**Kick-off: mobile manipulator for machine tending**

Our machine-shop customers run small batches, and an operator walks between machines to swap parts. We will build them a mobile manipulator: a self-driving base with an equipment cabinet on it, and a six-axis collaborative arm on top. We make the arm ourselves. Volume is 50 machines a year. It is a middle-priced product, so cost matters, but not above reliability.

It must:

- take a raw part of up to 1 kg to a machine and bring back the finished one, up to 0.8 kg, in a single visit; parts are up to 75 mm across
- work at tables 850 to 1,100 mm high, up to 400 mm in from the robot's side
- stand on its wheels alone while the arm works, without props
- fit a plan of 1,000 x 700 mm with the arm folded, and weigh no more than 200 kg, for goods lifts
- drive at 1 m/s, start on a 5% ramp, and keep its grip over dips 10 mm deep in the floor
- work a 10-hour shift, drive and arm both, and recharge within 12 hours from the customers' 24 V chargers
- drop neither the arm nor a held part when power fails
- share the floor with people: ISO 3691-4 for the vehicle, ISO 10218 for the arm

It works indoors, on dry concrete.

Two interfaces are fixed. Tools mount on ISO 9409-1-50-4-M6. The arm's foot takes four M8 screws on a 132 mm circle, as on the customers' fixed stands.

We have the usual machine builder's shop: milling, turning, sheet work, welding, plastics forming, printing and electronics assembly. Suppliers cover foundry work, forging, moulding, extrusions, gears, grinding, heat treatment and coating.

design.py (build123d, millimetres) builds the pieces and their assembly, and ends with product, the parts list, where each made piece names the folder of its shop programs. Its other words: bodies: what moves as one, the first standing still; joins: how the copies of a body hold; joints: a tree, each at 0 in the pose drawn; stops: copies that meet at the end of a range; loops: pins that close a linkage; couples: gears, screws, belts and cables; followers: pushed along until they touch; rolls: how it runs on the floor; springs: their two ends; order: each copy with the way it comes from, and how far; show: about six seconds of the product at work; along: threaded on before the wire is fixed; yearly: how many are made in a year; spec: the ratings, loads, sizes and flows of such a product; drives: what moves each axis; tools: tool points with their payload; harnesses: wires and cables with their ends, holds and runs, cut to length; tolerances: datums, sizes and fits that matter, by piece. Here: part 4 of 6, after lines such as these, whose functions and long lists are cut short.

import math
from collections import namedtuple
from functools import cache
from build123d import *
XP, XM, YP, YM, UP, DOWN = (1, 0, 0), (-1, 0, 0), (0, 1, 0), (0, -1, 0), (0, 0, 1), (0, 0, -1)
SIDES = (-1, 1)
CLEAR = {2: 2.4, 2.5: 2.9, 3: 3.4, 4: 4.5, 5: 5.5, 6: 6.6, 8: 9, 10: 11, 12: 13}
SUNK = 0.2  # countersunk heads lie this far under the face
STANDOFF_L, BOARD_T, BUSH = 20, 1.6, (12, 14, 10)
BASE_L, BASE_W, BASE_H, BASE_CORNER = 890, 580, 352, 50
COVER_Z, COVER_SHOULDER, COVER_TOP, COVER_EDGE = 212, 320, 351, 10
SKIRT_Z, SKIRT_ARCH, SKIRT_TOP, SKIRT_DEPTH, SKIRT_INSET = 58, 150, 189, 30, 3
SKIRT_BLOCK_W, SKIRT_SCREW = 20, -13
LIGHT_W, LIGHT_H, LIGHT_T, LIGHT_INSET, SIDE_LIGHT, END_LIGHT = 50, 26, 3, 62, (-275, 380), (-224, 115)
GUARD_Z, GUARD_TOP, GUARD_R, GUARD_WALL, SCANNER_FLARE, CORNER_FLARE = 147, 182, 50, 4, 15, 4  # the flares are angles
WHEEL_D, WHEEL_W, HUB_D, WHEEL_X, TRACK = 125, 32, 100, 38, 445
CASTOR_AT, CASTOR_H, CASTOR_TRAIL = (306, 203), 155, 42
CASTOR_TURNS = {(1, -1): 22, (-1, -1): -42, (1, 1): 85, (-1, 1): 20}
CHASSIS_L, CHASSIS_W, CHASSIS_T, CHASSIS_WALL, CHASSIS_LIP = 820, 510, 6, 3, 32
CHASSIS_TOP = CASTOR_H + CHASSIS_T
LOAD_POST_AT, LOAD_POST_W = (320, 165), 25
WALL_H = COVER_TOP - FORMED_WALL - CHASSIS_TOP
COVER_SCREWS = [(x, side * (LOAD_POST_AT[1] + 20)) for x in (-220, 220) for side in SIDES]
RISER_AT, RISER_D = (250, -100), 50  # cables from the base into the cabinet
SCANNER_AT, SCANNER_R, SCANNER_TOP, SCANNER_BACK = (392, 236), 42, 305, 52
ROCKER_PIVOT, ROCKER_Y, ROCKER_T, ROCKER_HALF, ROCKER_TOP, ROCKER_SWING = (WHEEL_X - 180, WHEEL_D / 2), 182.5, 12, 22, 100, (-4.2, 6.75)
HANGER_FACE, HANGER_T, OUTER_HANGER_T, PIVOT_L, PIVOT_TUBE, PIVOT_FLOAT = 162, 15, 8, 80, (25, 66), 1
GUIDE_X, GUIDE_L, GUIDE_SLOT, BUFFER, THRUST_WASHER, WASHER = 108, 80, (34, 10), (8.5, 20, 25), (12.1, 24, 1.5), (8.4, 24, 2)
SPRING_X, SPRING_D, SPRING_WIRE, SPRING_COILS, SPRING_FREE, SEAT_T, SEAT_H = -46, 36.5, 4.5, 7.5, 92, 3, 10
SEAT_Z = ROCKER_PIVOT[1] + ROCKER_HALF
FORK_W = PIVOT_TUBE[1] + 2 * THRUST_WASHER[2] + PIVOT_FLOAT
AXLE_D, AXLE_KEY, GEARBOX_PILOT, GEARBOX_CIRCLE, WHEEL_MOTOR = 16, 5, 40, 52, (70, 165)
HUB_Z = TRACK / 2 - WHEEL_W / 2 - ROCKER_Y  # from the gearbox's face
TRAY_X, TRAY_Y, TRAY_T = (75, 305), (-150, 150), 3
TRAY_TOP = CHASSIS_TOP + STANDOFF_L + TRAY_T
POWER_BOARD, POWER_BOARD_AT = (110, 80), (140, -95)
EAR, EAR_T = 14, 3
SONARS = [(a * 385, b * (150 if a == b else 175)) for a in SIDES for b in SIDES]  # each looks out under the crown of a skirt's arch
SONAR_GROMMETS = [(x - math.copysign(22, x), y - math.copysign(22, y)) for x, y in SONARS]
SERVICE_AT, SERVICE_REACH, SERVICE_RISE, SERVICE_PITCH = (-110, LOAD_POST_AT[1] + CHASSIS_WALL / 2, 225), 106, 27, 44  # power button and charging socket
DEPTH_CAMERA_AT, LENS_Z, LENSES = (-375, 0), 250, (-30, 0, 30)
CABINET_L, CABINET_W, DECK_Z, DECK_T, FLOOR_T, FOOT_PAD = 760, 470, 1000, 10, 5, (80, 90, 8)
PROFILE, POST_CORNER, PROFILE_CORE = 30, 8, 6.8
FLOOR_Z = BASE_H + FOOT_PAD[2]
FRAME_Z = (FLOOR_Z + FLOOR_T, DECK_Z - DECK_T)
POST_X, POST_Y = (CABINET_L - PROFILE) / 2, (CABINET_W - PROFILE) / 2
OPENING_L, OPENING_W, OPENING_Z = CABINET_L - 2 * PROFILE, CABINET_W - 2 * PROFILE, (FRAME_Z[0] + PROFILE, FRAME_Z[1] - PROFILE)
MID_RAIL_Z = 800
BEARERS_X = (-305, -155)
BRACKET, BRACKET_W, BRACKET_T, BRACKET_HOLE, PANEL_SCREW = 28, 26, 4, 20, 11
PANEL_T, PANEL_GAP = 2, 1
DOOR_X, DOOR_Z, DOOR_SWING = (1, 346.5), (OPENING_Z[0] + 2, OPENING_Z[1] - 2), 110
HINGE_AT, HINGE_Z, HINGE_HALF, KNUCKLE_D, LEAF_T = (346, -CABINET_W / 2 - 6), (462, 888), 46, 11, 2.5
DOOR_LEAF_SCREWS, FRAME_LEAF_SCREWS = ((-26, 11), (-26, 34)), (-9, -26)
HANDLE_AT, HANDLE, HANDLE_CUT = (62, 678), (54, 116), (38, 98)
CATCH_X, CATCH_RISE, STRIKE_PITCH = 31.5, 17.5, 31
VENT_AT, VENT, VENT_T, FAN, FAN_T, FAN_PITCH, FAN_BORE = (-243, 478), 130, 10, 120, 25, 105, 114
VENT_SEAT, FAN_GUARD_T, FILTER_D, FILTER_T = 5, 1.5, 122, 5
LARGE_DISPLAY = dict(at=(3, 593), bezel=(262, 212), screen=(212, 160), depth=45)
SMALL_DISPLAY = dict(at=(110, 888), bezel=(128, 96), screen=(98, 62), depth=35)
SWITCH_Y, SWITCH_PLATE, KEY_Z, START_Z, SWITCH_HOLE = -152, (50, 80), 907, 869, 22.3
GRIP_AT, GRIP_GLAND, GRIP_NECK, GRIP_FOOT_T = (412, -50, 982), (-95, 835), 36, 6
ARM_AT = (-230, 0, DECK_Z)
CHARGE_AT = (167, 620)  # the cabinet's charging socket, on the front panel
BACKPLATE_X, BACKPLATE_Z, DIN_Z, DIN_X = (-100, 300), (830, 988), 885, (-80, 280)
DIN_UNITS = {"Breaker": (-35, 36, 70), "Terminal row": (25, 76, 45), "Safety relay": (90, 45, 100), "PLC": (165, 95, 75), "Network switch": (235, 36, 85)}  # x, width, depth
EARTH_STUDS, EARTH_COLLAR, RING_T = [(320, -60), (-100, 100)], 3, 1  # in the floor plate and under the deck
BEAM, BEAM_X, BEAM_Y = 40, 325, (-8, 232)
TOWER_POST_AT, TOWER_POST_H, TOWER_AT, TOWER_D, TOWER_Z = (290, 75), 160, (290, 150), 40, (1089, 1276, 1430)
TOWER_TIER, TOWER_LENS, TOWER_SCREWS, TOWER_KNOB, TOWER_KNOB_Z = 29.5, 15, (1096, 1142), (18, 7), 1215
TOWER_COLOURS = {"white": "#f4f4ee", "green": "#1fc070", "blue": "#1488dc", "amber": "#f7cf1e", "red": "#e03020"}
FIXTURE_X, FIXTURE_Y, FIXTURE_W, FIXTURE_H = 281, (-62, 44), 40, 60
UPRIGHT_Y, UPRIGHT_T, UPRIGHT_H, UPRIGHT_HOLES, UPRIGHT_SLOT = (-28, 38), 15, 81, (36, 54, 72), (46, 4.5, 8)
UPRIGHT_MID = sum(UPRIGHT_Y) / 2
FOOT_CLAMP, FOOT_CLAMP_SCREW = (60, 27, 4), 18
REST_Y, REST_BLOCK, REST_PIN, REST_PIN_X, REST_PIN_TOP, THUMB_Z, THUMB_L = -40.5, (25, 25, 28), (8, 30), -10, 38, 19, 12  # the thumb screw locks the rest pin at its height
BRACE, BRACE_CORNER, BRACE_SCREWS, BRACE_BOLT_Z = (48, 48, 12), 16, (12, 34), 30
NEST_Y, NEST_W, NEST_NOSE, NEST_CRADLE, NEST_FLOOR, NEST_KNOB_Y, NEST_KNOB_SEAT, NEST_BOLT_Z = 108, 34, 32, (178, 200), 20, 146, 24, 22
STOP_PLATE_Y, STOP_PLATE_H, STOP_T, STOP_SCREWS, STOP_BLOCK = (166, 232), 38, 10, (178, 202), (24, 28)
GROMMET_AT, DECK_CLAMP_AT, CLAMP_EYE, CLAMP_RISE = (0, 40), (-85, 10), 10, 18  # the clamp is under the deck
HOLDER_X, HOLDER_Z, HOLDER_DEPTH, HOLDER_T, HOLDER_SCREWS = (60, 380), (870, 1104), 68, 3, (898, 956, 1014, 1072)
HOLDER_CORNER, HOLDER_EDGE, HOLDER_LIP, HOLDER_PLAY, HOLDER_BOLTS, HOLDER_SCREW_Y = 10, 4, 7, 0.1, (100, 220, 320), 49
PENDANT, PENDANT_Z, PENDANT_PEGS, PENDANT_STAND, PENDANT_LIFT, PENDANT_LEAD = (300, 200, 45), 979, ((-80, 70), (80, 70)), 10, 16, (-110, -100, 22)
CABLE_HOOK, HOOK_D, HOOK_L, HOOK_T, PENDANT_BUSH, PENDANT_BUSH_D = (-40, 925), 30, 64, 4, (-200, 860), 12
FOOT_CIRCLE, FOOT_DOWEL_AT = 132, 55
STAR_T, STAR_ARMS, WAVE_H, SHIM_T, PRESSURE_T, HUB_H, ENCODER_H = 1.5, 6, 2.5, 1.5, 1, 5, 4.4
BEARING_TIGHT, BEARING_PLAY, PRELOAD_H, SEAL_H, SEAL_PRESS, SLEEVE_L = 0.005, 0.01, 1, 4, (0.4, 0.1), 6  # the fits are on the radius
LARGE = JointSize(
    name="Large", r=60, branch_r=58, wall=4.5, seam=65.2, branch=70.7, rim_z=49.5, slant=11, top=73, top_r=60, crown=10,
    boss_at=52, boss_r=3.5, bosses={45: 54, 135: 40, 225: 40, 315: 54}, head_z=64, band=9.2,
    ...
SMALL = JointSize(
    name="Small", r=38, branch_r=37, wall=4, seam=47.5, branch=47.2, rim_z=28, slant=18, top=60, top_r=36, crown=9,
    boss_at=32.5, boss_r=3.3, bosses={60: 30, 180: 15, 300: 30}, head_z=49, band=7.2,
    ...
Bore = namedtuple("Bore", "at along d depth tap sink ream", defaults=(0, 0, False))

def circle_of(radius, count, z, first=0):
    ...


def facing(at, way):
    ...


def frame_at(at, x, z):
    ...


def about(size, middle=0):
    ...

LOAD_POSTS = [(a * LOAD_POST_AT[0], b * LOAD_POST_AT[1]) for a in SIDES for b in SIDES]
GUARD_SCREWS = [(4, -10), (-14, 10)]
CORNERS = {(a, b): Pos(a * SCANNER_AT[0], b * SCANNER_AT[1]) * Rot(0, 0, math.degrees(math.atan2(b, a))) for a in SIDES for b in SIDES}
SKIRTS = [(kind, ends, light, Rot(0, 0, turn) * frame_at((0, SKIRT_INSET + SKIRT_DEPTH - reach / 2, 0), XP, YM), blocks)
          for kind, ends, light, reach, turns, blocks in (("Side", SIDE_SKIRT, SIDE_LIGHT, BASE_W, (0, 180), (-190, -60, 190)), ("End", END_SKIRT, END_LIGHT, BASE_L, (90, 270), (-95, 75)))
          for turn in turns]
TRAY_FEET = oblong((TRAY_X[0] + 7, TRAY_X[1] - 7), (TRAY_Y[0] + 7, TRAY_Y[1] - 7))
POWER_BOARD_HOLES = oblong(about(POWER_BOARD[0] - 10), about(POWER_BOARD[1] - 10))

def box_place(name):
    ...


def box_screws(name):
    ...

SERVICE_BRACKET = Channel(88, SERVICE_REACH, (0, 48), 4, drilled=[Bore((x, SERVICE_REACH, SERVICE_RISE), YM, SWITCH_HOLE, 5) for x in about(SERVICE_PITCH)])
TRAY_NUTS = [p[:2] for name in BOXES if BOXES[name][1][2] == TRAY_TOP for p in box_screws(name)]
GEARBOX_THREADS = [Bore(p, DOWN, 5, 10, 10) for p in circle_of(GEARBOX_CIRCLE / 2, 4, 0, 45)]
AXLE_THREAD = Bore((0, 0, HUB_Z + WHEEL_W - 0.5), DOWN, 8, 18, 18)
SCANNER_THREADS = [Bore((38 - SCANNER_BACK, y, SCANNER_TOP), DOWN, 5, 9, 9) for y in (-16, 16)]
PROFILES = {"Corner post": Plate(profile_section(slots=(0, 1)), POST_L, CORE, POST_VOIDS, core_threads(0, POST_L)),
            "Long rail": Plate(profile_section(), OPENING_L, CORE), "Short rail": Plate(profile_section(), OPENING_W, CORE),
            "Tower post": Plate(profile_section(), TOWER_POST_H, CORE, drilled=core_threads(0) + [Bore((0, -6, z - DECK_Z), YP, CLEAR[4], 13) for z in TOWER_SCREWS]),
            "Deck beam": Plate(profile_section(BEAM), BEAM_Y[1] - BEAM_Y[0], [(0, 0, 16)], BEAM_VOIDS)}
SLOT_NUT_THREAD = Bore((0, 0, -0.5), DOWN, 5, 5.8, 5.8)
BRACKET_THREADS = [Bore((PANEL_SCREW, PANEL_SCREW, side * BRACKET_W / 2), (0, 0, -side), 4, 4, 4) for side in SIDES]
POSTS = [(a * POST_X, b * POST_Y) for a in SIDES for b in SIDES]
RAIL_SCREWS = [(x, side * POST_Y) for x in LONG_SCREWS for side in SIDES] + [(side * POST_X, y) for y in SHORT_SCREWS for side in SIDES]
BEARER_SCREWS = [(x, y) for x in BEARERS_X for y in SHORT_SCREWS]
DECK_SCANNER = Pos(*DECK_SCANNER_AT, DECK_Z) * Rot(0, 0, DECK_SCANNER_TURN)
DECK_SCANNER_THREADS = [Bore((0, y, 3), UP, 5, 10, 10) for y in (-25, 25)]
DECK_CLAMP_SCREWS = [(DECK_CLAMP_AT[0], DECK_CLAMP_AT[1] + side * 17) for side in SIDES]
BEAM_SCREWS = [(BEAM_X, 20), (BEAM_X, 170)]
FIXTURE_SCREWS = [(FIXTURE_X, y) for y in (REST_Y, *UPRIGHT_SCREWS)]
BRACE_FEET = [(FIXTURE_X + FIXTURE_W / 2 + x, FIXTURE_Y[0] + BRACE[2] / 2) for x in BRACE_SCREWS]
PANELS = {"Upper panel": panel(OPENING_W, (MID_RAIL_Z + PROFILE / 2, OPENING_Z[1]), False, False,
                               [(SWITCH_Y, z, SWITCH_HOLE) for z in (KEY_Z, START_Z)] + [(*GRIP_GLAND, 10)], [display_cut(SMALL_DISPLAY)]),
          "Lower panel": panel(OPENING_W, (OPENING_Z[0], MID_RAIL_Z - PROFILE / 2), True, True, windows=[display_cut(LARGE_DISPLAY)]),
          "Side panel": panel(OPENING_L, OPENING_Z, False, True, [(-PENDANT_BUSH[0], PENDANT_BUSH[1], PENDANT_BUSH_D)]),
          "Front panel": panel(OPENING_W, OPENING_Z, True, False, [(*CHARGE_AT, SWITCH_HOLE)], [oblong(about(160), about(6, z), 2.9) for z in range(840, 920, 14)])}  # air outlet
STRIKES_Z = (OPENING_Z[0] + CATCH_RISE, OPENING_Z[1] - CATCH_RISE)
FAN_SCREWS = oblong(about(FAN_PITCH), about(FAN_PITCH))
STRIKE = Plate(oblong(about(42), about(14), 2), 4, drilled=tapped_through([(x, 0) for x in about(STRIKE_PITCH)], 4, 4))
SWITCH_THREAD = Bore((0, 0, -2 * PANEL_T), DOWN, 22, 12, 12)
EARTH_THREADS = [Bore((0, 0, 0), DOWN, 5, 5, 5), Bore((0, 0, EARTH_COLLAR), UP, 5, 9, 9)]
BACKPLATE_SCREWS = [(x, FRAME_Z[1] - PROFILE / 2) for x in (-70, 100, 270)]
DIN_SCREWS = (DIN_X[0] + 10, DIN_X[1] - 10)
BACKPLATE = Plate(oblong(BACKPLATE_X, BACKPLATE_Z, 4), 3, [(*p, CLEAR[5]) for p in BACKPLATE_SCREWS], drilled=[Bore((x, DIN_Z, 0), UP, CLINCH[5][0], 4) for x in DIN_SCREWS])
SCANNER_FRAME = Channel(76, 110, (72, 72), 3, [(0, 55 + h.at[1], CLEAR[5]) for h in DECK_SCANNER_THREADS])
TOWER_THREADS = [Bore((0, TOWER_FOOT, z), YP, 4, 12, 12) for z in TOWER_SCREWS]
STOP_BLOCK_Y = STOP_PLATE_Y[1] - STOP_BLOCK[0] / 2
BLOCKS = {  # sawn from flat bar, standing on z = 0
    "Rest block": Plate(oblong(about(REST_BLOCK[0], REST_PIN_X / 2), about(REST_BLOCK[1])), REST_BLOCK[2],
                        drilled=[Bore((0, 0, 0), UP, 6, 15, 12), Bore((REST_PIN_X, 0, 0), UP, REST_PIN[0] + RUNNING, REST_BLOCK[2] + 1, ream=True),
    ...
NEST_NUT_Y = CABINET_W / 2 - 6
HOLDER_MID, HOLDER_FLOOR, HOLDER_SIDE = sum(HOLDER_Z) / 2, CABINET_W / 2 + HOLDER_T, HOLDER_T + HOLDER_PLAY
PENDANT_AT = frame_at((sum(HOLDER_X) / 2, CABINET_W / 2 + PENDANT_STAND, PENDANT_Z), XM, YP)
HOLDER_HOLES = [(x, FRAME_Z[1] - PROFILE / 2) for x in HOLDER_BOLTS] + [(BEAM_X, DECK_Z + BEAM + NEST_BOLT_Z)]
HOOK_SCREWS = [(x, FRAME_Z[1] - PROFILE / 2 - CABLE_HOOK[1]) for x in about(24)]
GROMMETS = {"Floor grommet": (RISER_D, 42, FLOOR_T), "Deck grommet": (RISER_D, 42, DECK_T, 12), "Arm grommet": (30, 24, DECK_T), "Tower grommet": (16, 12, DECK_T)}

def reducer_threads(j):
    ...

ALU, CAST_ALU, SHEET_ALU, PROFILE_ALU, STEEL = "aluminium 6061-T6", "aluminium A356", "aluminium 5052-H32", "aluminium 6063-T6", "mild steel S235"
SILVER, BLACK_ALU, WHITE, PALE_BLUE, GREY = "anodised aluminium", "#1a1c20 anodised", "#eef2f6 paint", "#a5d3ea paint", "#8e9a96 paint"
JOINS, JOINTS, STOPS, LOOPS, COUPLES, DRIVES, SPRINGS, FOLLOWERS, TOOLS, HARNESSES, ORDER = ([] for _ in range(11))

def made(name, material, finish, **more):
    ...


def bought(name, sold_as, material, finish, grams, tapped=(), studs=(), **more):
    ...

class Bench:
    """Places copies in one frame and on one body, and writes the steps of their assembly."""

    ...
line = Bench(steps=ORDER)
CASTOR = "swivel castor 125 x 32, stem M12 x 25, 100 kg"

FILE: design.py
bought("Castor tread", CASTOR, "polyurethane", "#8f9ea6 plastic", 150)
GEAR_MOTOR = "brushless planetary gear motor 70 mm, 24 V 200 W, 18 to 1, 170 rpm, 10 N m, with encoder and brake 1 N m"
bought("Wheel motor", GEAR_MOTOR, "steel", "black paint", 3300, GEARBOX_THREADS)
bought("Wheel motor shaft", GEAR_MOTOR, "steel", "steel", 150, [AXLE_THREAD])
bought("Tyre", "bond-on polyurethane tyre 125 x 32, bore 100", "polyurethane", "#2f66c8 plastic", 165)
bought("Pivot screw", f"shoulder screw 12 x {PIVOT_L}, M10, ISO 7379, thread lock", "steel", "blackened steel", 95, studs=[Bore((0, 0, 0), DOWN, 10, 16, 16)])
bought("Spring guide screw", f"shoulder screw 8 x {GUIDE_L}, M6, ISO 7379, thread lock", "steel", "blackened steel", 39, studs=[Bore((0, 0, 0), DOWN, 6, 11, 11)])
bought("Bump buffer", "hollow rubber buffer 20 x 25, bore 8.5, DIN 9835", "rubber", "black rubber", 8)
bought("Thrust washer", "thrust washer 12 x 24 x 1.5, PTFE lined", "bronze", "bronze", 4)
bought("Large washer", "large washer ISO 7093 M8", "steel", "zinc steel", 6)
bought("Plain bush", "wrapped bush 12 x 14 x 10, PTFE lined", "bronze", "bronze", 3)
bought("Base battery", "lithium NMC battery 24 V 40 Ah with management system, on/off input, fused charge inlet, thermistor and 30 A fuse", "lithium cells", "#2a3f66 plastic", 7500)
bought("Router", "wireless router 24 V 5 W, five ports", "ABS", "dark grey plastic", 150)
bought("Base safety controller", "safety controller 24 V 5 W, PL d, with speed monitor and Ethernet", "PC", "yellow plastic", 350)
bought("Drive contactor", "safety contactor, coil 24 V with diode, 40 A DC, with mirror contact", "PA6", "grey plastic", 280)
bought("Motor controller", "two-channel brushless motor controller 24 V, 2 x 30 A, with safe torque off and inrush limiter", "aluminium", "aluminium", 480)
bought("Base computer", "fanless computer 24 V 40 W with inertial sensor", "aluminium", "dark grey paint", 1100)
SCANNER = "safety laser scanner 270 degrees, 24 V 6 W, scan data on Ethernet"
bought("Base scanner", SCANNER, "aluminium", "black paint", 1000, SCANNER_THREADS)
bought("Base scanner window", SCANNER, "PC", "black plastic", 200)
bought("Ultrasonic sensor", "ultrasonic sensor 24 V", "ABS", "black plastic", 20)
bought("Sonar grommet", "rubber grommet for a 14 mm hole, 14 x 10, 6 mm panel", "rubber", "black rubber", 1.4)
bought("Power button", "industrial push button 22 mm, latching", "PA6", "blue plastic", 18, studs=[SWITCH_THREAD])
bought("Charging socket", "push-pull panel socket M22, 2 poles, 16 A", "brass", "nickel", 45, studs=[Bore((0, 0, -1), DOWN, 22, 15, 15)])
bought("Socket nut", "mounting nut M22 for the push-pull socket", "brass", "nickel", 6, [SWITCH_THREAD._replace(tap=3)])
bought("Tie mount", "self-adhesive cable tie mount 19 x 19", "PA6", "black plastic", 1)
bought("Depth camera", "depth camera, USB, on its stand", "aluminium", "dark grey paint", 160)

chassis = Bench()
deck_plate = chassis.fit("Chassis plate", Pos(0, 0, CASTOR_H))
posts = {p: chassis.fit("Load post", Pos(*p, CHASSIS_TOP), weld=deck_plate) for p in LOAD_POSTS}  # MAG fillet welds
for side in SIDES:
    chassis.fit("Side wall", frame_at((0, side * (LOAD_POST_AT[1] - CHASSIS_WALL / 2), CHASSIS_TOP), (-side, 0, 0), (0, side, 0)), travel=200,
                weld=[deck_plate] + [posts[p] for p in LOAD_POSTS if p[1] * side > 0])
    chassis.fit("End wall", frame_at((side * LOAD_POST_AT[0] - CHASSIS_WALL / 2, 0, CHASSIS_TOP), YP, XP), travel=200,
                weld=[deck_plate] + [posts[p] for p in LOAD_POSTS if p[0] * side > 0])
    chassis.fit("Scanner bracket", CORNERS[side, side] * frame_at((-SCANNER_BACK - 7, 0, CHASSIS_TOP), YP, XP), travel=200, weld=deck_plate)
    for name, y in (("Rocker hanger", HANGER_FACE - HANGER_T), ("Outer hanger", HANGER_FACE + FORK_W)):  # welded with a setting pin through both
        chassis.fit(name, frame_at((ROCKER_PIVOT[0], side * y, ROCKER_PIVOT[1]), (-side, 0, 0), (0, side, 0)), DOWN, 100, weld=deck_plate)
chassis.fit("Service bracket", Pos(SERVICE_AT), YP, weld="Side wall-2")
line.take("chassis weldment", chassis)
for k, side in enumerate(SIDES, 1):
    line.clinch(f"Side wall-{k}", 5, [(x, y, CHASSIS_TOP + WALL_H - CHASSIS_WALL) for x, y in COVER_SCREWS if y * side > 0], DOWN)
MOUNT_STEPS = {}


def mounts_on(bench, copy, way):
    """The step at which the tie mounts of the wiring are stuck on this copy."""
    MOUNT_STEPS[copy] = bench.step([], way, 20), bench.way(way), bench.body


for copy, way in (("Side wall-1", YP), ("Side wall-2", YM), ("Service bracket-1", UP)):
    mounts_on(line, copy, way)

WHEELS, WHEEL_MOTORS = [], {}
for side, hand in zip(SIDES, ("left", "right")):
    out, inward, middle = (0, side, 0), (0, -side, 0), side * (ROCKER_Y + ROCKER_T / 2)
    rocker = Bench(body=f"{hand} rocker")
    arm = rocker.fit("Wheel rocker", frame_at((0, middle + ROCKER_T / 2, 0), XP, YM))
    fork_at = facing((ROCKER_PIVOT[0], side * HANGER_FACE, ROCKER_PIVOT[1]), out)
    boss = rocker.moved(fork_at * Pos(0, 0, (FORK_W - PIVOT_TUBE[1]) / 2))
    tube = boss.fit("Pivot tube", weld=arm)
    for z, way in ((0, DOWN), (PIVOT_TUBE[1] - BUSH[2], UP)):
        boss.fit("Plain bush", Pos(0, 0, z), way, press=tube)
    axle = rocker.moved(frame_at((WHEEL_X, side * ROCKER_Y, WHEEL_D / 2), UP, out))
    WHEEL_MOTORS[side], shaft = axle.step([axle.put("Wheel motor"), axle.put("Wheel motor shaft", body=f"{hand} wheel")], DOWN, 80)
    axle.screws("Cap screw M5x20", circle_of(GEARBOX_CIRCLE / 2, 4, ROCKER_T, 45))
    wheel = axle.moved(Pos(0, 0, HUB_Z), f"{hand} wheel")
    tyre = wheel.fit("Tyre", Pos(0, 0, WHEEL_W / 2), glue=wheel.fit("Wheel hub"))
    wheel.fit("Large washer", Pos(0, 0, WHEEL_W))
    wheel.screws("Button screw M8x16", [(0, 0, WHEEL_W + WASHER[2])])
    for seat in (rocker.moved(Pos(SPRING_X, middle, SEAT_Z)), line.moved(facing((SPRING_X, middle, CASTOR_H), DOWN))):
        seat.fit("Spring seat")
        seat.screws("Cap screw M6x16", [(0, 0, SEAT_H)])
    spring = rocker.fit("Wheel spring", Pos(SPRING_X, middle, SEAT_Z + SEAT_T))
    line.take(f"{hand} drive", rocker, DOWN, 150)
    for z in (0, FORK_W - THRUST_WASHER[2]):
        line.fit("Thrust washer", fork_at * Pos(0, 0, z), DOWN)
    line.fit("Pivot screw", fork_at, out, 110)
    buffer = line.fit("Bump buffer", Pos(GUIDE_X, middle, ROCKER_TOP), XP, body=rocker.body, glue=arm)
    guide = line.lead_in(line.put("Spring guide screw", Pos(GUIDE_X, middle, ROCKER_TOP), rocker.body), (0, 0, 80), (0, side * 100, 0))
    line.joint(rocker.body, rocker.body, (ROCKER_PIVOT[0], middle, ROCKER_PIVOT[1]), YM, range=ROCKER_SWING)
    rocker.joint(wheel.body, wheel.body, (WHEEL_X, side * TRACK / 2, WHEEL_D / 2), YM)
    STOPS.extend({"joint": rocker.body, "at": at, "between": [copy, deck_plate]} for at, copy in zip(ROCKER_SWING, (guide, buffer)))
    SPRINGS.append({"copy": spring, "from": [rocker.body, [SPRING_X, middle, SEAT_Z + SEAT_T]], "to": ["chassis", [SPRING_X, middle, CASTOR_H - SEAT_T]]})
    DRIVES.append({"joint": wheel.body, "by": [WHEEL_MOTORS[side], shaft], "rated": 10, "peak": 25, "speed": 1010, "brake": True})
    WHEELS.append([wheel.body, tyre])

for k, ((a, b), turn) in enumerate(CASTOR_TURNS.items(), 1):
    head = line.moved(Pos(a * CASTOR_AT[0], b * CASTOR_AT[1], CASTOR_H) * Rot(0, 0, turn))
    fork = head.moved(body=f"castor fork {k}")
    wheel = head.moved(facing((CASTOR_TRAIL, 0, WHEEL_D / 2 - CASTOR_H), YM), f"castor wheel {k}")
    unit = head.step([head.put("Castor head"), fork.put("Castor fork"), wheel.put("Castor wheel"), wheel.put("Castor tread")], DOWN, 160)
    line.lead_in(head.put("Lock nut M12", Pos(0, 0, CHASSIS_T)), (0, 0, 30), (0, b * 100, 0))
    head.joint(f"castor swivel {k}", fork.body)
    wheel.joint(wheel.body, wheel.body, on=fork.body)
    WHEELS.append([wheel.body, unit[-1]])


def fit_box(bench, name, screw="Button screw M5x8", travel=200):
    bench.fit(name, box_place(name), travel=travel)
    bench.screws(screw, [(x, y, z + EAR_T) for x, y, z in box_screws(name)], travel=travel)


line.step([line.put("Standoff", Pos(*p, CHASSIS_TOP)) for p in TRAY_FEET], travel=200)
tray = Bench()
tray.fit("Electronics tray", Pos(0, 0, TRAY_TOP - TRAY_T))
tray.clinch("Electronics tray-1", 5, [(*p, TRAY_TOP - TRAY_T) for p in TRAY_NUTS], DOWN)
board = tray.moved(Pos(*POWER_BOARD_AT, TRAY_TOP))
board.step([board.put("Standoff", Pos(*p)) for p in POWER_BOARD_HOLES])
board.fit("Power board", Pos(0, 0, STANDOFF_L))
board.screws("Cap screw M3x6", [(*p, STANDOFF_L + BOARD_T) for p in POWER_BOARD_HOLES])
for name in ("Motor controller", "Base computer"):
    fit_box(tray, name)
mounts_on(tray, "Electronics tray-1", UP)
line.take("electronics", tray, travel=200)
line.screws("Cap screw M3x8", [(*p, TRAY_TOP) for p in TRAY_FEET], travel=200)
for name in ("Router", "Base safety controller", "Drive contactor", "Base battery"):
    fit_box(line, name, "Button screw M5x10, nylon patch")
mounts_on(line, "Base battery-1", UP)
for x, front, nut in zip(about(SERVICE_PITCH), ("Power button", "Charging socket"), ("Contact block", "Socket nut")):
    hole = line.moved(Pos(SERVICE_AT) * frame_at((x, SERVICE_REACH, SERVICE_RISE), XP, YP))
    hole.fit(front)
    hole.fit(nut, way=DOWN, travel=30)
line.fit("Depth camera", Pos(*DEPTH_CAMERA_AT, CHASSIS_TOP), travel=200)
line.screws("Button screw M5x8", [(DEPTH_CAMERA_AT[0] + 22, y, CHASSIS_TOP + EAR_T) for y in (-20, 20)], travel=200)
for p in SONAR_GROMMETS:
    line.fit("Sonar grommet", Pos(*p, CHASSIS_TOP), snap=deck_plate)
for x, y in SONARS:
    sonar = line.moved(Pos(x, y, CASTOR_H) * Rot(0, 0, 0 if x > 0 else 180))
    sonar.fit("Ultrasonic sensor", way=XP)
    sonar.screws("Button screw M5x8, nylon patch", [(0, side * 19, -EAR_T) for side in SIDES], DOWN)
for (a, b), at in CORNERS.items():
    nook = line.moved(at)
    if a == b:
        nook.step([nook.put("Base scanner"), nook.put("Base scanner window")], XP, 120)
        nook.screws("Button screw M5x10", [(*h.at[:2], SCANNER_TOP + CHASSIS_WALL) for h in SCANNER_THREADS], travel=60)
    nook.fit("Scanner guard" if a == b else "Corner guard", way=XP, travel=100)
    nook.screws("Button screw M5x16", [(*p, GUARD_Z) for p in GUARD_SCREWS], DOWN, 17)
for k, (kind, ends, light, at, blocks) in enumerate(SKIRTS, 1):
    apron = Bench(at)
    shell = apron.fit(f"{kind} skirt")
    bonded = [apron.fit("Skirt block", frame_at((x - SKIRT_BLOCK_W / 2, CHASSIS_TOP, 0), YP, XP), DOWN, glue=shell) for x in blocks]
    light_at = frame_at((light[1], SKIRT_TOP, SKIRT_INSET + SKIRT_DEPTH - LIGHT_INSET), UP, XM)
    angle = apron.fit(f"{kind} light diffuser", light_at, YP, glue=bonded)
    apron.fit(f"{kind} LED strip", light_at, DOWN, glue=angle)
    line.moved(at).take(f"skirt {k}", apron, UP, 80)
    line.moved(at).screws("Button screw M5x16, nylon patch", [(x, CASTOR_H, SKIRT_SCREW) for x in blocks], YM, 150)
line.fit("Top cover", travel=150)
line.screws("Button screw M5x8, nylon patch", [(*p, COVER_TOP) for p in COVER_SCREWS])

# ---------------------------------------------------------------- cabinet
for name in [*PROFILES, "DIN rail"]:
    made(name, PROFILE_ALU, SILVER)
for name in ("Floor plate", "Corner pad", "Deck", "Fixture brace", "Fixture plate", "Fixture clamp", "Rest block", "Stop plate"):
    made(name, ALU, SILVER)
for name in ("Fixture base", "Stop block"):
    made(name, ALU, BLACK_ALU)
for names, finish in (([*PANELS, "Left door", "Right door"], WHITE), (["Holder back"], PALE_BLUE), (["Scanner frame"], "#16181c paint"),
                      (["Switch plate"], "#5c4e52 paint"), (["Backplate"], "aluminium")):
    for name in names:
        made(name, SHEET_ALU, finish)
for name, finish in (("Door handle", "black plastic"), ("Grip holder", "black plastic"), ("Cable hook", "black plastic"), ("Vent grille", "#e6ebe8 plastic"),
                     ("Work nest", PALE_BLUE), ("Holder shell", PALE_BLUE)):
    made(name, "PA12", finish)
made("Strike plate", STEEL, "zinc steel")
made("Filter mat", "felt", "#a9b4b2 felt")
bought("Slot nut", "T-slot nut for profile, slot 8, M5", "mild steel", "zinc steel", 4.5, [SLOT_NUT_THREAD])
bought("Corner bracket", "die-cast corner bracket 28 x 28 for profile 30, with M4 panel threads", "aluminium", "aluminium", 20, BRACKET_THREADS)
bought("Magnetic catch", "magnetic catch for profile 30, 2 kg", "ABS with ferrite magnet", "black plastic", 18)
for hand in ("Left", "Right"):
    for leaf in ("frame", "door"):
        bought(f"{hand} {leaf} leaf", f"lift-off hinge 92 for profile 30, {hand.lower()}, with a stop at {DOOR_SWING} degrees", "stainless steel 304", "stainless steel", 55)
for size, inch, grams, bezel, screen in (("Large", 10.4, 1500, "#14151c", "#5a3548"), ("Small", 4.3, 280, "#b9a5ad", "#dfe8e4")):
    unit = f"touch panel {inch} inch, 24 V, Ethernet"
    bought(f"{size} display", unit, "PC", f"{bezel} plastic", grams)
    bought(f"{size} screen", unit, "PC", f"{screen} plastic", grams / 20)
    bought(f"{size} display clamp", f"mounting clip frame for a {inch} inch touch panel", "PA6", "black plastic", 25)
bought("Key switch", "panel key switch 22 mm, 2 positions", "PA6", "black plastic", 36, studs=[SWITCH_THREAD])
bought("Start button", "industrial push button 22 mm, momentary", "PA6", "#14b060 plastic", 18, studs=[SWITCH_THREAD])
bought("Contact block", "contact block 1 NO, 10 A, with mounting nut 22 mm", "PA6", "grey plastic", 40, [SWITCH_THREAD])
GRIP = "three-position enabling grip with emergency stop button, 2 NC"
for name, finish, grams in (("Enabling grip", "#171a22", 170), ("Enabling switch", "#dfe6ea", 8), ("Grip collar", "#f7cf1e", 30), ("Emergency stop button", "#e8402a", 12)):
    bought(name, GRIP, "PA6", f"{finish} plastic", grams)
bought("Panel grommet", "rubber grommet for a 10 mm hole, 10 x 7, 2 mm panel", "rubber", "white rubber", 0.6)
bought("Cabinet battery", "lithium iron phosphate battery 24 V 120 Ah with management system, thermistor, main switch, a 40 A fuse, a 7.5 A fuse on its second outlet, and a 20 A fuse on its charging socket",
       "lithium cells", "#2a3f66 plastic", 26000)
bought("Inverter", "sine inverter 24 V to 230 V, 700 W, with output breaker and insulation monitor", "aluminium", "blue paint", 3500)
ARM_CONTROLLER = "arm controller 230 V, 48 V bus limited to 10 A and fused, safety inputs and outputs, safety-rated speed limits by zone, with teach pendant"
bought("Arm controller", ARM_CONTROLLER, "steel sheet", "grey paint", 15000)
bought("Teach pendant", ARM_CONTROLLER, "ABS", "dark grey plastic", 1500)
for name, unit, finish, grams in (("Breaker", "two-pole circuit breaker 6 A DC", "white", 220), ("Terminal row", "fused distribution terminals 24 V, 2 A a way", "grey", 180),
                                  ("Safety relay", "safety controller 24 V 4 W, two channels", "yellow", 320), ("PLC", "PLC 24 V 8 W, Ethernet", "dark grey", 420),
                                  ("Network switch", "Ethernet switch, 5 ports, 24 V 3 W", "blue", 240)):
    bought(name, f"{unit}, with DIN rail clip", "PC", f"{finish} plastic", grams)
DECK_LASER = "safety laser scanner 80 x 80 x 95, 270 degrees, 24 V 6 W"
bought("Deck scanner", DECK_LASER, "aluminium", "#f2d21c paint", 620, DECK_SCANNER_THREADS)
bought("Deck scanner display", DECK_LASER, "PC", "#d8404c plastic", 8)
bought("Deck scanner window", DECK_LASER, "PC", "black plastic", 170)
TOWER = "LED signal tower 40 mm, five tiers and buzzer, wall mount, 24 V 5 W"
for name, grams in (("Tower body", 260), ("Tower ring", 14), ("Tower top", 8)):
    bought(name, TOWER, "PC", "#232c38 plastic", grams, TOWER_THREADS if name == "Tower body" else ())
for colour, code in TOWER_COLOURS.items():
    bought(f"Tower lens {colour}", TOWER, "PC", f"{code} plastic", 16)
for name, grams in (("Fan frame", 100), ("Fan rotor", 70)):
    bought(name, "axial fan 120 x 120 x 25, 24 V 4 W, 135 m3/h", "PBT", "black plastic", grams)
bought("Beam cap", "end cap for profile 40", "PA6", "black plastic", 8)
bought("Clamp knob", "knurled knob screw M5 x 30", "PA6 on steel", "black plastic", 12, studs=[Bore((0, 0, 0), DOWN, 5, 30, 30)])
for (name, (hole, bore, panel_t, *_)), grams in zip(GROMMETS.items(), (7, 21, 5, 2)):
    bought(name, f"rubber grommet for a {hole} mm hole, {hole} x {bore}, {panel_t} mm panel", "rubber", "black rubber", grams)
bought("Thumb screw", f"knurled thumb screw M4 x {THUMB_L}, DIN 464", "steel", "blackened steel", 9, studs=[Bore((0, 0, 0), DOWN, 4, THUMB_L, THUMB_L)])
bought("Strain relief bush", "snap-in strain relief bush for a 12 mm hole, 5 mm cable, 2 mm panel", "TPE", "black rubber", 1.5)
bought("Fan guard", "wire finger guard for a 120 mm fan", "steel", "chrome", 28)
bought("Earth stud", "earth stud M5, with a serrated collar", "stainless steel 304", "stainless steel", 4, studs=EARTH_THREADS)
bought("Deck clamp", "cable saddle clamp 10 mm", "PA6", "black plastic", 8)

RAILS = []


def rail(bench, name, at, way=UP, travel=60):
    """A profile; the slot nuts that later screws need are slid in from its end beforehand."""
    aside = bench.aside(at)
    copy = aside.fit(name)
    RAILS.append((Plane(aside.frame), PROFILES[name].thickness, aside.step([], UP, PROFILES[name].thickness + 10)))
    bench.take(f"{copy} with its nuts", aside, way, travel)
    return copy


def slot_nut(at, out):
    """Puts a nut into the slot under this point of a profile's face."""
    for plane, length, nuts in RAILS:
        p = plane.to_local_coords(Vector(at) - Vector(out) * PROFILE / 2)
        if math.hypot(p.X, p.Y) < 6 and 0 < p.Z < length:
            return nuts.append(line.put("Slot nut", frame_at(at, plane.z_dir, out)))
    raise ValueError(f"no slot at {at}")


def slot_screws(bench, screw, points, out, grip, travel=None):
    for p in points:
        slot_nut(p, out)
    bench.screws(screw, [Vector(p) + Vector(out) * grip for p in points], tuple(out), travel)


def bracket(bench, corner, first, second, free, legs=2):
    """A corner bracket whose legs run along first and second; free is a way out of the frame."""
    corner, first, second, free = Vector(corner), Vector(first), Vector(second), tuple(Vector(free) * 60)
    bench.fit("Corner bracket", frame_at(corner, first, first.cross(second)), tuple(Vector(free).normalized()))
    for along, out in ((first, second), (second, first))[:legs]:
        slot_nut(corner + along * BRACKET_HOLE, out)
        bench.lead_in(bench.put("Button screw M5x10", facing(corner + along * BRACKET_HOLE + out * BRACKET_T, out)), tuple(out * 28), free)


def earth_stud(bench):
    bench.fit("Earth stud")
    bench.fit("Lock nut M5", Pos(0, 0, EARTH_COLLAR + RING_T))


frame = Bench()
frame.fit("Floor plate", Pos(0, 0, FLOOR_Z))
earth_stud(frame.moved(Pos(*EARTH_STUDS[0], FRAME_Z[0])))
for x, y in POSTS:
    rail(frame, "Corner post", Pos(x, y, FRAME_Z[0]) * Rot(0, 0, math.degrees(math.atan2(-y / POST_Y, -x / POST_X)) - 45))
frame.screws("Button screw M8x16", [(*p, FLOOR_Z) for p in POSTS], DOWN)
for z in (FRAME_Z[0] + PROFILE / 2, FRAME_Z[1] - PROFILE / 2):
    for side in SIDES:
        rail(frame, "Long rail", frame_at((-OPENING_L / 2, side * POST_Y, z), UP, XP), (0, side, 0))
        rail(frame, "Short rail", frame_at((side * POST_X, -OPENING_W / 2, z), UP, YP), (side, 0, 0))
rail(frame, "Short rail", frame_at((POST_X, -OPENING_W / 2, MID_RAIL_Z), UP, YP), XP)
slot_screws(frame, "Button screw M5x12", [(*p, FRAME_Z[0]) for p in RAIL_SCREWS], DOWN, FLOOR_T)
LOWER_Z = (OPENING_Z[0], MID_RAIL_Z - PROFILE / 2)
for b in SIDES:
    for z, way in zip(OPENING_Z, (UP, DOWN)):
        for a in SIDES:
            bracket(frame, (a * OPENING_L / 2, b * POST_Y, z), (-a, 0, 0), way, (0, b, 0))
            bracket(frame, (a * POST_X, b * OPENING_W / 2, z), (0, -b, 0), way, (a, 0, 0))
        bracket(frame, (POST_X, b * OPENING_W / 2, MID_RAIL_Z + way[2] * PROFILE / 2), (0, -b, 0), way, XP)
    for a, zs in ((1, LOWER_Z), (-1, OPENING_Z)):  # these take the screws in the middle of the panels' edges
        bracket(frame, (a * POST_X, b * OPENING_W / 2, sum(zs) / 2 - PANEL_SCREW), UP, (0, -b, 0), (a, 0, 0), 1)
    bracket(frame, (POST_X, -PANEL_SCREW, LOWER_Z[b > 0]), YP, (0, 0, -b), XP, 1)
    bracket(frame, (-PANEL_SCREW, POST_Y, OPENING_Z[b > 0]), XP, (0, 0, -b), YP, 1)
line.step([line.put("Corner pad", frame_at((a * CABINET_L / 2, b * CABINET_W / 2, BASE_H if a == b else FLOOR_Z), (a, 0, 0), (0, 0, a * b))) for a in SIDES for b in SIDES])
line.take("cabinet frame", frame)
line.screws("Cap screw M8x30", [(*p, FRAME_Z[0]) for p in LOAD_POSTS], travel=680)
line.fit("Floor grommet", Pos(*RISER_AT, FRAME_Z[0]), travel=680, snap="Floor plate-1")
for name in ("Cabinet battery", "Inverter"):
    fit_box(line, name, travel=680)
mounts_on(line, "Cabinet battery-1", UP)
controller = Bench(box_place("Arm controller"))
controller.fit("Arm controller")
mounts_on(controller, "Arm controller-1", XP)
line.take("arm controller", controller, travel=680)
mounts_on(line, "Corner post-1", XP)
line.screws("Button screw M5x8", [(x, y, z + EAR_T) for x, y, z in box_screws("Arm controller")], travel=680)

back = Bench(frame_at((0, OPENING_W / 2, 0), XP, YM))
back.clinch(back.fit("Backplate"), 5, [(x, DIN_Z, 0) for x in DIN_SCREWS], DOWN)
din = back.moved(frame_at((DIN_X[0], DIN_Z, BACKPLATE.thickness), YP, XP))
din_rail = din.fit("DIN rail", way=YP)
for name, (x, _, _) in DIN_UNITS.items():
    din.fit(name, Pos(0, 0, x - DIN_X[0]), travel=400, clamp=din_rail)  # a spring clip grips the rail and lets the unit off toward the front
back.screws("Button screw M5x8", [(x, DIN_Z, BACKPLATE.thickness + 1.2) for x in DIN_SCREWS], travel=120)
ORDER.extend([{"group": "backplate", "steps": back.steps}, {"put": ["@backplate"], "path": [[0, -20, 0], [0, 0, 200]]}])
slot_screws(line, "Button screw M5x10", [(x, OPENING_W / 2, z) for x, z in BACKPLATE_SCREWS], YM, BACKPLATE.thickness)
for x, side in zip(BEARERS_X, (1, -1)):
    rail(line, "Short rail", frame_at((x, -OPENING_W / 2, FRAME_Z[1] - PROFILE / 2), UP, YP))
    for b in SIDES:
        bracket(line, (x + side * PROFILE / 2, b * OPENING_W / 2, FRAME_Z[1] - PROFILE / 2), (side, 0, 0), (0, -b, 0), UP)

top = Bench()
top.fit("Deck", Pos(0, 0, FRAME_Z[1]))
for side in SIDES:
    top.fit("Dowel pin 8x14", Pos(ARM_AT[0] + side * FOOT_DOWEL_AT, ARM_AT[1], DECK_Z - 9), press="Deck-1")
for name, at in (("Deck grommet", GROMMET_AT), ("Arm grommet", ARM_AT[:2]), ("Tower grommet", TOWER_AT)):
    top.fit(name, Pos(*at, DECK_Z), snap="Deck-1")
earth_stud(top.moved(facing((*EARTH_STUDS[1], FRAME_Z[1]), DOWN)))
top.fit("Deck clamp", frame_at((*DECK_CLAMP_AT, FRAME_Z[1]), XP, DOWN), DOWN)
top.screws("Button screw M5x8", [(*p, FRAME_Z[1] - 3) for p in DECK_CLAMP_SCREWS], DOWN, 40)
rail(top, "Tower post", Pos(*TOWER_POST_AT, DECK_Z), travel=160)
top.screws("Cap screw M8x20", [(*TOWER_POST_AT, FRAME_Z[1])], DOWN)
tower = Bench(Pos(*TOWER_AT))
tower.fit("Tower body")
for tier, colour in enumerate(TOWER_COLOURS):
    for name in (f"Tower lens {colour}", "Tower ring"):
        tower.fit(name, Pos(0, 0, TOWER_Z[1] + tier * TOWER_TIER))
tower.fit("Tower top", Pos(0, 0, TOWER_Z[1] + len(TOWER_COLOURS) * TOWER_TIER))
top.take("signal tower", tower, travel=100)
top.screws("Cap screw M4x30, nylon patch", [(TOWER_POST_AT[0], TOWER_POST_AT[1] - 6, z) for z in TOWER_SCREWS], YM, 60)
fixture = top.moved(Pos(FIXTURE_X, 0, DECK_Z))
fixture.fit("Fixture base", Pos(0, 0, FIXTURE_H / 2), travel=440)
fixture.fit("Fixture brace", frame_at((FIXTURE_W / 2, FIXTURE_Y[0] + BRACE[2], 0), XP, YM), travel=440)
fixture.screws("Cap screw M5x50", [(-FIXTURE_W / 2, BRACE_FEET[0][1], BRACE_BOLT_Z)], XM)
top.screws("Cap screw M5x20", [(*p, FRAME_Z[1]) for p in BRACE_FEET], DOWN)
upright = fixture.moved(frame_at((-UPRIGHT_T / 2, 0, FIXTURE_H), YP, XP))
upright.fit("Fixture plate", way=YP, travel=380)
upright.fit("Fixture clamp", Pos(UPRIGHT_MID, 0, UPRIGHT_T))
upright.screws("Cap screw M6x14", [(UPRIGHT_MID, FOOT_CLAMP_SCREW, UPRIGHT_T + FOOT_CLAMP[2])])
rest = fixture.aside(Pos(0, REST_Y, FIXTURE_H))
rest.fit("Rest block")
rest.fit("Dowel pin {}x{}".format(*REST_PIN), Pos(REST_PIN_X, 0, REST_PIN_TOP - REST_PIN[1]))
rest.screws("Thumb screw", [(REST_PIN_X, -REST_PIN[0] / 2 - THUMB_L, THUMB_Z)], YM)
top.take("rest block", rest, travel=380)
top.screws("Cap screw M6x80", [(*p, FRAME_Z[1]) for p in FIXTURE_SCREWS], DOWN)
laser = top.moved(DECK_SCANNER)
laser.fit("Scanner frame", Pos(0, -SCANNER_FRAME.width / 2, 0))
laser.step([laser.put("Deck scanner"), laser.put("Deck scanner display", Pos(0, 0, 20)), laser.put("Deck scanner window")], travel=100)
laser.screws("Cap screw M5x20", [(*h.at[:2], -DECK_T) for h in DECK_SCANNER_THREADS], DOWN)
beam_at = frame_at((BEAM_X, BEAM_Y[0], DECK_Z + BEAM / 2), UP, YP)
top.fit("Beam cap", beam_at, YM, 20, press=rail(top, "Deck beam", beam_at, XP, 90))
slot_screws(top, "Button screw M5x16", [(*p, DECK_Z) for p in BEAM_SCREWS], DOWN, DECK_T)
bracket(top, (BEAM_X - BEAM / 2, TOWER_POST_AT[1], DECK_Z + BEAM), XP, UP, XP)
nest = Bench(Pos(BEAM_X, 0, DECK_Z + BEAM))
nest.fit("Work nest")
nest.fit("Nut M5", frame_at((0, NEST_NUT_Y, NEST_BOLT_Z), UP, YM), DOWN, 30)
top.take("work nest", nest, XP, 80)
slot_nut((BEAM_X, NEST_KNOB_Y, DECK_Z + BEAM), UP)
top.lead_in(top.put("Clamp knob", Pos(BEAM_X, NEST_KNOB_Y, DECK_Z + BEAM + NEST_KNOB_SEAT)), (0, 0, 45), (80, 0, 0))
end_stop = top.moved(Pos(BEAM_X + (BEAM + STOP_T) / 2, 0, DECK_Z + BEAM))
end_stop.fit("Stop plate", Pos(0, 0, -STOP_PLATE_H), XP)
slot_screws(top, "Countersunk screw M5x16", [(BEAM_X + BEAM / 2, y, DECK_Z + BEAM / 2) for y in STOP_SCREWS], XP, STOP_T - SUNK)
end_stop.fit("Stop block", Pos(0, STOP_BLOCK_Y, 0), XP)
end_stop.screws("Cap screw M3x25", [(0, STOP_BLOCK_Y, STOP_BLOCK[1] - BLOCKS["Stop block"].drilled[0].depth)], travel=60)
mounts_on(top, "Deck-1", DOWN)
line.take("deck", top)
line.screws("Countersunk screw M8x25", [(*p, DECK_Z - SUNK) for p in POSTS], travel=200)
slot_screws(line, "Countersunk screw M5x16", [(*p, FRAME_Z[1]) for p in RAIL_SCREWS + BEARER_SCREWS], UP, DECK_T - SUNK, 440)

END_FACE = frame_at((CABINET_L / 2 - PANEL_T, 0, 0), YP, XP)
for name, at in (("Upper panel", END_FACE), ("Lower panel", END_FACE), ("Side panel", frame_at((0, CABINET_W / 2 - PANEL_T, 0), XM, YP)), ("Front panel", Rot(0, 0, 180) * END_FACE)):
    sheet = Bench(at)
    sheet.fit(name)
    if at is END_FACE:
        size, display = ("Small", SMALL_DISPLAY) if name == "Upper panel" else ("Large", LARGE_DISPLAY)
        case, screen = sheet.step([sheet.put(f"{size} display", Pos(*display["at"], PANEL_T)), sheet.put(f"{size} screen", Pos(*display["at"], PANEL_T + 2))])
        JOINS.append([screen, case, "glue"])  # bonded by the panel's maker
        sheet.fit(f"{size} display clamp", Pos(*display["at"], -6), DOWN, clamp=case)
    if name == "Upper panel":
        sheet.fit("Switch plate", Pos(SWITCH_Y, (KEY_Z + START_Z) / 2, PANEL_T))
        for control, z in (("Key switch", KEY_Z), ("Start button", START_Z)):
            sheet.fit(control, Pos(SWITCH_Y, z, 2 * PANEL_T))
            sheet.fit("Contact block", Pos(SWITCH_Y, z, 2 * PANEL_T), DOWN)
        sheet.fit("Panel grommet", Pos(*GRIP_GLAND, PANEL_T), snap="Upper panel-1")
    if name == "Side panel":
        sheet.fit("Strain relief bush", Pos(-PENDANT_BUSH[0], PENDANT_BUSH[1], PANEL_T), snap="Side panel-1")
    if name == "Front panel":
        sheet.fit("Charging socket", Pos(*CHARGE_AT, PANEL_T))
        sheet.fit("Socket nut", Pos(*CHARGE_AT, SERVICE_BRACKET.thickness), DOWN)
    line.moved(at).take(name.lower(), sheet, travel=80)
    line.moved(at).screws("Button screw M4x8", [(x, y, PANEL_T) for x, y, d in PANELS[name].holes if d == CLEAR[4]], travel=50)

grip = line.moved(Pos(GRIP_AT))
grip.fit("Grip holder", way=XP)
slot_screws(line, "Button screw M5x12", [(CABINET_L / 2, GRIP_AT[1] + side * 33, FRAME_Z[1] - PROFILE / 2) for side in SIDES], XP, GRIP_FOOT_T, 60)
grip.step([grip.put("Enabling grip"), grip.put("Enabling switch", Pos(0, 0, -62)), grip.put("Grip collar"), grip.put("Emergency stop button")], XP)
JOINS.append(["Enabling grip-1", "Grip holder-1", "snap"])
holder, stiffener = Bench(), Bench()
holder.fit("Holder shell")
stiffener.fit("Holder back", frame_at((HOLDER_X[0] + HOLDER_SIDE, HOLDER_FLOOR, HOLDER_MID), UP, YP))
for x, side in zip(HOLDER_X, SIDES):
    stiffener.clinch("Holder back-1", 4, [(x - side * (HOLDER_SIDE + HOLDER_T), CABINET_W / 2 + HOLDER_SCREW_Y, z) for z in HOLDER_SCREWS], (-side, 0, 0))
holder.take("holder back", stiffener, YP, 70)
for x, way in zip(HOLDER_X, (XM, XP)):
    holder.screws("Button screw M4x8", [(x, CABINET_W / 2 + HOLDER_SCREW_Y, z) for z in HOLDER_SCREWS], way)
line.take("pendant holder", holder, YP)
slot_screws(line, "Button screw M5x12", [(x, CABINET_W / 2, z) for x, z in HOLDER_HOLES[:-1]], YP, 2 * HOLDER_T, 90)
line.screws("Button screw M5x20", [(BEAM_X, HOLDER_FLOOR + HOLDER_T, HOLDER_HOLES[-1][1])], YP, 90)
line.fit("Cable hook", frame_at((CABLE_HOOK[0], CABINET_W / 2, CABLE_HOOK[1]), XM, YP), YP, 80)
slot_screws(line, "Button screw M5x10", [(CABLE_HOOK[0] + x, CABINET_W / 2, CABLE_HOOK[1] + z) for x, z in HOOK_SCREWS], YP, HOOK_T, 90)
JOINS.append([line.lead_in(line.put("Teach pendant", PENDANT_AT), (0, 0, PENDANT_LIFT), (0, 70, 0)), "Holder shell-1", "rests"])  # it hangs by its keyholes on two pegs

for side, hand in zip(SIDES, ("Left", "Right")):
    body = f"{hand.lower()} door"
    leaf = Bench(frame_at((0, PANEL_T - CABINET_W / 2, 0), XP, YM), body)
    sheet = leaf.fit(f"{hand} door")
    leaf.fit("Door handle", Pos(side * HANDLE_AT[0], HANDLE_AT[1], PANEL_T) * Rot(0, 0, 90 + side * 90), glue=sheet)
    for z, rail_z, way in zip(STRIKES_Z, OPENING_Z, (UP, DOWN)):
        strike = leaf.fit("Strike plate", Pos(side * CATCH_X, z, -STRIKE.thickness), DOWN)
        leaf.screws("Button screw M4x6", [(x, z, PANEL_T) for x in about(STRIKE_PITCH, side * CATCH_X)])
        catch = line.fit("Magnetic catch", frame_at((side * CATCH_X, -POST_Y, rail_z), XP, way), YM)
        slot_screws(line, "Button screw M5x10, nylon patch", [(side * CATCH_X, -POST_Y, rail_z)], way, 4, 40)
    for z in HINGE_Z:
        pin = Pos(side * HINGE_AT[0], HINGE_AT[1], z)
        line.fit(f"{hand} frame leaf", pin, YM)
        for dz in FRAME_LEAF_SCREWS:
            slot_nut((side * OPENING_L / 2, -POST_Y, z + dz), (-side, 0, 0))
            line.lead_in(line.put("Button screw M5x8", facing((side * (OPENING_L / 2 - LEAF_T), -POST_Y, z + dz), (-side, 0, 0))), (-side * 15, 0, 0), (0, -60, 0))
        Bench(pin, body, leaf.steps).fit(f"{hand} door leaf", way=YM)
        screws = [(side * (HINGE_AT[0] + x), z + dz) for x, dz in DOOR_LEAF_SCREWS]
        leaf.screws("Button screw M5x10", [(*p, PANEL_T + LEAF_T) for p in screws])
        leaf.screws("Nut M5", [(*p, 0) for p in screws], DOWN)
    if side < 0:
        mounts_on(leaf, sheet, DOWN)
        vent = leaf.moved(Pos(*VENT_AT))
        for name in ("Filter mat", "Vent grille"):
            vent.fit(name, Pos(0, 0, PANEL_T))
        vent.step([vent.put(name, Pos(0, 0, -FAN_T)) for name in ("Fan frame", "Fan rotor")], DOWN)  # the rotor spins inside the bought fan
        vent.fit("Fan guard", Pos(0, 0, -FAN_T), DOWN)
        vent.screws("Button screw M4x40", [(*p, PANEL_T + VENT_SEAT) for p in FAN_SCREWS])
        vent.screws("Lock nut M4", [(*p, -FAN_T - FAN_GUARD_T) for p in FAN_SCREWS], DOWN)
    axis = {"at": [side * HINGE_AT[0], HINGE_AT[1], HINGE_Z[0]], "axis": [0, 0, side]}
    ORDER.extend([{"group": body, "steps": leaf.steps}, {"put": ["@" + body], "turn": {**axis, "angle": 90}, "path": [[0, 0, 32], [0, -80, 0]]}])
    line.joint(body, body, **axis, range=[0, DOOR_SWING], lifts_off=True, holds_by=[catch, strike])  # the open stop lies in the hinges
    STOPS.append({"joint": body, "at": 0, "between": [strike, catch]})


# ---------------------------------------------------------------- arm
for name in ("Base housing", "Arm housing", "Wrist housing", "Elbow corner"):
    made(name, CAST_ALU, GREY)
for name in ("Arm foot", "Tube end", "Upper arm tube", "Forearm tube", "Forearm end", "Tool flange"):
    made(name, ALU, SILVER)

for size, gear, motor, bearing, grams in (
        (LARGE, "25, high torque, 100 to 1, 87 N m at 2000 rpm, 140 N m mean", "85 x 16, bore 51, 1.72 N m", "thin section bearing 30 x 42 x 7, radial, sealed, C3, 2.9 kN",
         (900, 420, 120, 345, 106, 12, 13, 4)),
        (SMALL, "14, high torque, 100 to 1, 10 N m at 2000 rpm, 14 N m mean", "50 x 14, bore 26, 0.42 N m", "thin section bearing 17 x 26 x 5, radial, sealed, C3, 2.2 kN",
         (290, 125, 35, 105, 35, 4, 8, 1))):
    n, gear, motor = size.name, f"strain wave reducer with crossed roller output bearing, hollow unit {gear}", f"frameless torque motor {motor}, 48 V"
    made(f"{n} cap", "PA12", PALE_BLUE)
    made(f"{n} gasket", "rubber NBR", "black rubber")
    made(f"{n} seam band", "rubber NBR", "black rubber")
    made(f"{n} slide ring", "acetal (POM)", "#d8dad6 plastic")
    made(f"{n} motor can", ALU, "aluminium")
    made(f"{n} output disc", ALU, "aluminium")
    made(f"{n} cable tube", ALU, "aluminium")
    made(f"{n} rotor shaft", "steel C45", "steel")
    made(f"{n} brake star", "stainless steel 304", "stainless steel")
    made(f"{n} joint board", "FR4", "green")
    bought(f"{n} reducer case", gear, "alloy steel", "grey steel", grams[0])
    bought(f"{n} reducer output", gear, "bearing steel", "bright steel", grams[1], reducer_threads(size))
    bought(f"{n} wave generator", gear, "alloy steel", "bright steel", grams[2])
    bought(f"{n} reducer seal", gear, "rubber NBR", "black rubber", grams[7] + 2)
    bought(f"{n} stator", motor, "electrical steel and copper", "copper", grams[3])
    bought(f"{n} rotor", motor, "magnets on steel", "steel", grams[4])
    bought(f"{n} bearing inner ring", bearing, "bearing steel", "steel", grams[5])
    bought(f"{n} bearing outer ring", bearing, "bearing steel", "steel", grams[5])
    bought(f"{n} wave washer", "nested wave spring washer {} x {} x {}, free height {}, {} N".format(*size.spring), "spring steel", "steel", grams[7])
    bought(f"{n} shim ring", f"shim ring {size.shaft[0]} x {size.shim_d} x {SHIM_T}, steel, DIN 988", "steel", "steel", 2 * grams[7])
    bought(f"{n} pressure washer", f"shim ring {size.shaft[0]} x {size.shim_d} x {PRESSURE_T}, steel, DIN 988", "steel", "steel", 1.3 * grams[7])
    bought(f"{n} circlip", f"circlip {size.shaft[0]} x {size.clip[2]}, DIN 471", "spring steel", "blackened steel", 0.8 * grams[7], flexible=True)
    bought(f"{n} preload washer", "wave spring washer {} x {} x {}, free height {}, {} N".format(*size.preload), "spring steel", "steel", 0.3 * grams[7])
    bought(f"{n} sleeve bearing", f"polymer sleeve bearing {size.tube[0]} x {size.shaft[1]} x {SLEEVE_L}, for 5 m/s", "PPS", "black plastic", 0.17 * grams[7])
    bought(f"{n} wire bush", f"insulating shoulder bush for a {size.tube[1]} mm hole", "PA6", "white plastic", 0.1 * grams[7])
    bought(f"{n} bus clip", f"P-clip for a {size.bus_d} mm bundle, M3", "PA6", "white plastic", 0.2)
    bought(f"{n} shaft nut", f"slotted shaft nut M{size.nut.thread} x {size.nut.pitch}, DIN 981, non-magnetic stainless A2, thread lock", "stainless steel", "stainless steel", 5 * grams[7],
           threads=[{"male": False, "d": size.nut.thread, "pitch": size.nut.pitch, "from": (0, 0, 0), "to": (0, 0, size.nut.height)}])
    bought(f"{n} motor encoder ring", f"reflective optical encoder disc {size.rings[0]} on a hub, 12.5 lines a mm and index", "stainless steel", "stainless steel", grams[6] / 2)
    bought(f"{n} output encoder ring", f"absolute magnetic encoder ring {size.rings[1]}, two poles, 1.25 T", "steel", "black", grams[6] / 3)
BRAKE = "pin brake solenoid 12 V 1.5 W, spring-applied, stroke 3.5"
bought("Brake solenoid", BRAKE, "zinc steel", "zinc steel", 7, studs=[Bore((0, 0, 0), DOWN, 4, 5, 5)])
bought("Brake pin", BRAKE, "hardened steel", "steel", 1)
bought("Lead grommet", "insulating shoulder bush 5.8 x 7 x 7", "PA6", "white plastic", 0.2)
CAP_THREAD = Bore((0, 0, 2.5), UP, 8, 6.5, 6.5)
bought("Tool socket", "M8 panel socket, 8 pins, 30 V, with leads", "brass", "nickel", 5, studs=[Bore((0, 0, 0), DOWN, 8, 6, 6), CAP_THREAD])
bought("Socket cap", "screw-on dust cap for an M8 panel socket", "PA6", "black plastic", 0.5, [CAP_THREAD])
bought("Board spacer", "spacer washer 3.2 x 6 x 1", "brass", "brass", 0.2)
made("Tool board", "FR4", "green")

Module = namedtuple("Module", "size bench out housing can stator solenoid board clips last")
MODULES = {}


def bearing_on(bench, j, z, way, outer_body, inner_body, shaft):
    """Pressed on by its inner ring; the outer ring slides into its seat afterwards."""
    outer, inner = bench.step([bench.put(f"{j.name} bearing outer ring", Pos(0, 0, z), outer_body), bench.put(f"{j.name} bearing inner ring", Pos(0, 0, z), inner_body)], way, 60)
    JOINS.append([inner, shaft, "press"])
    return outer
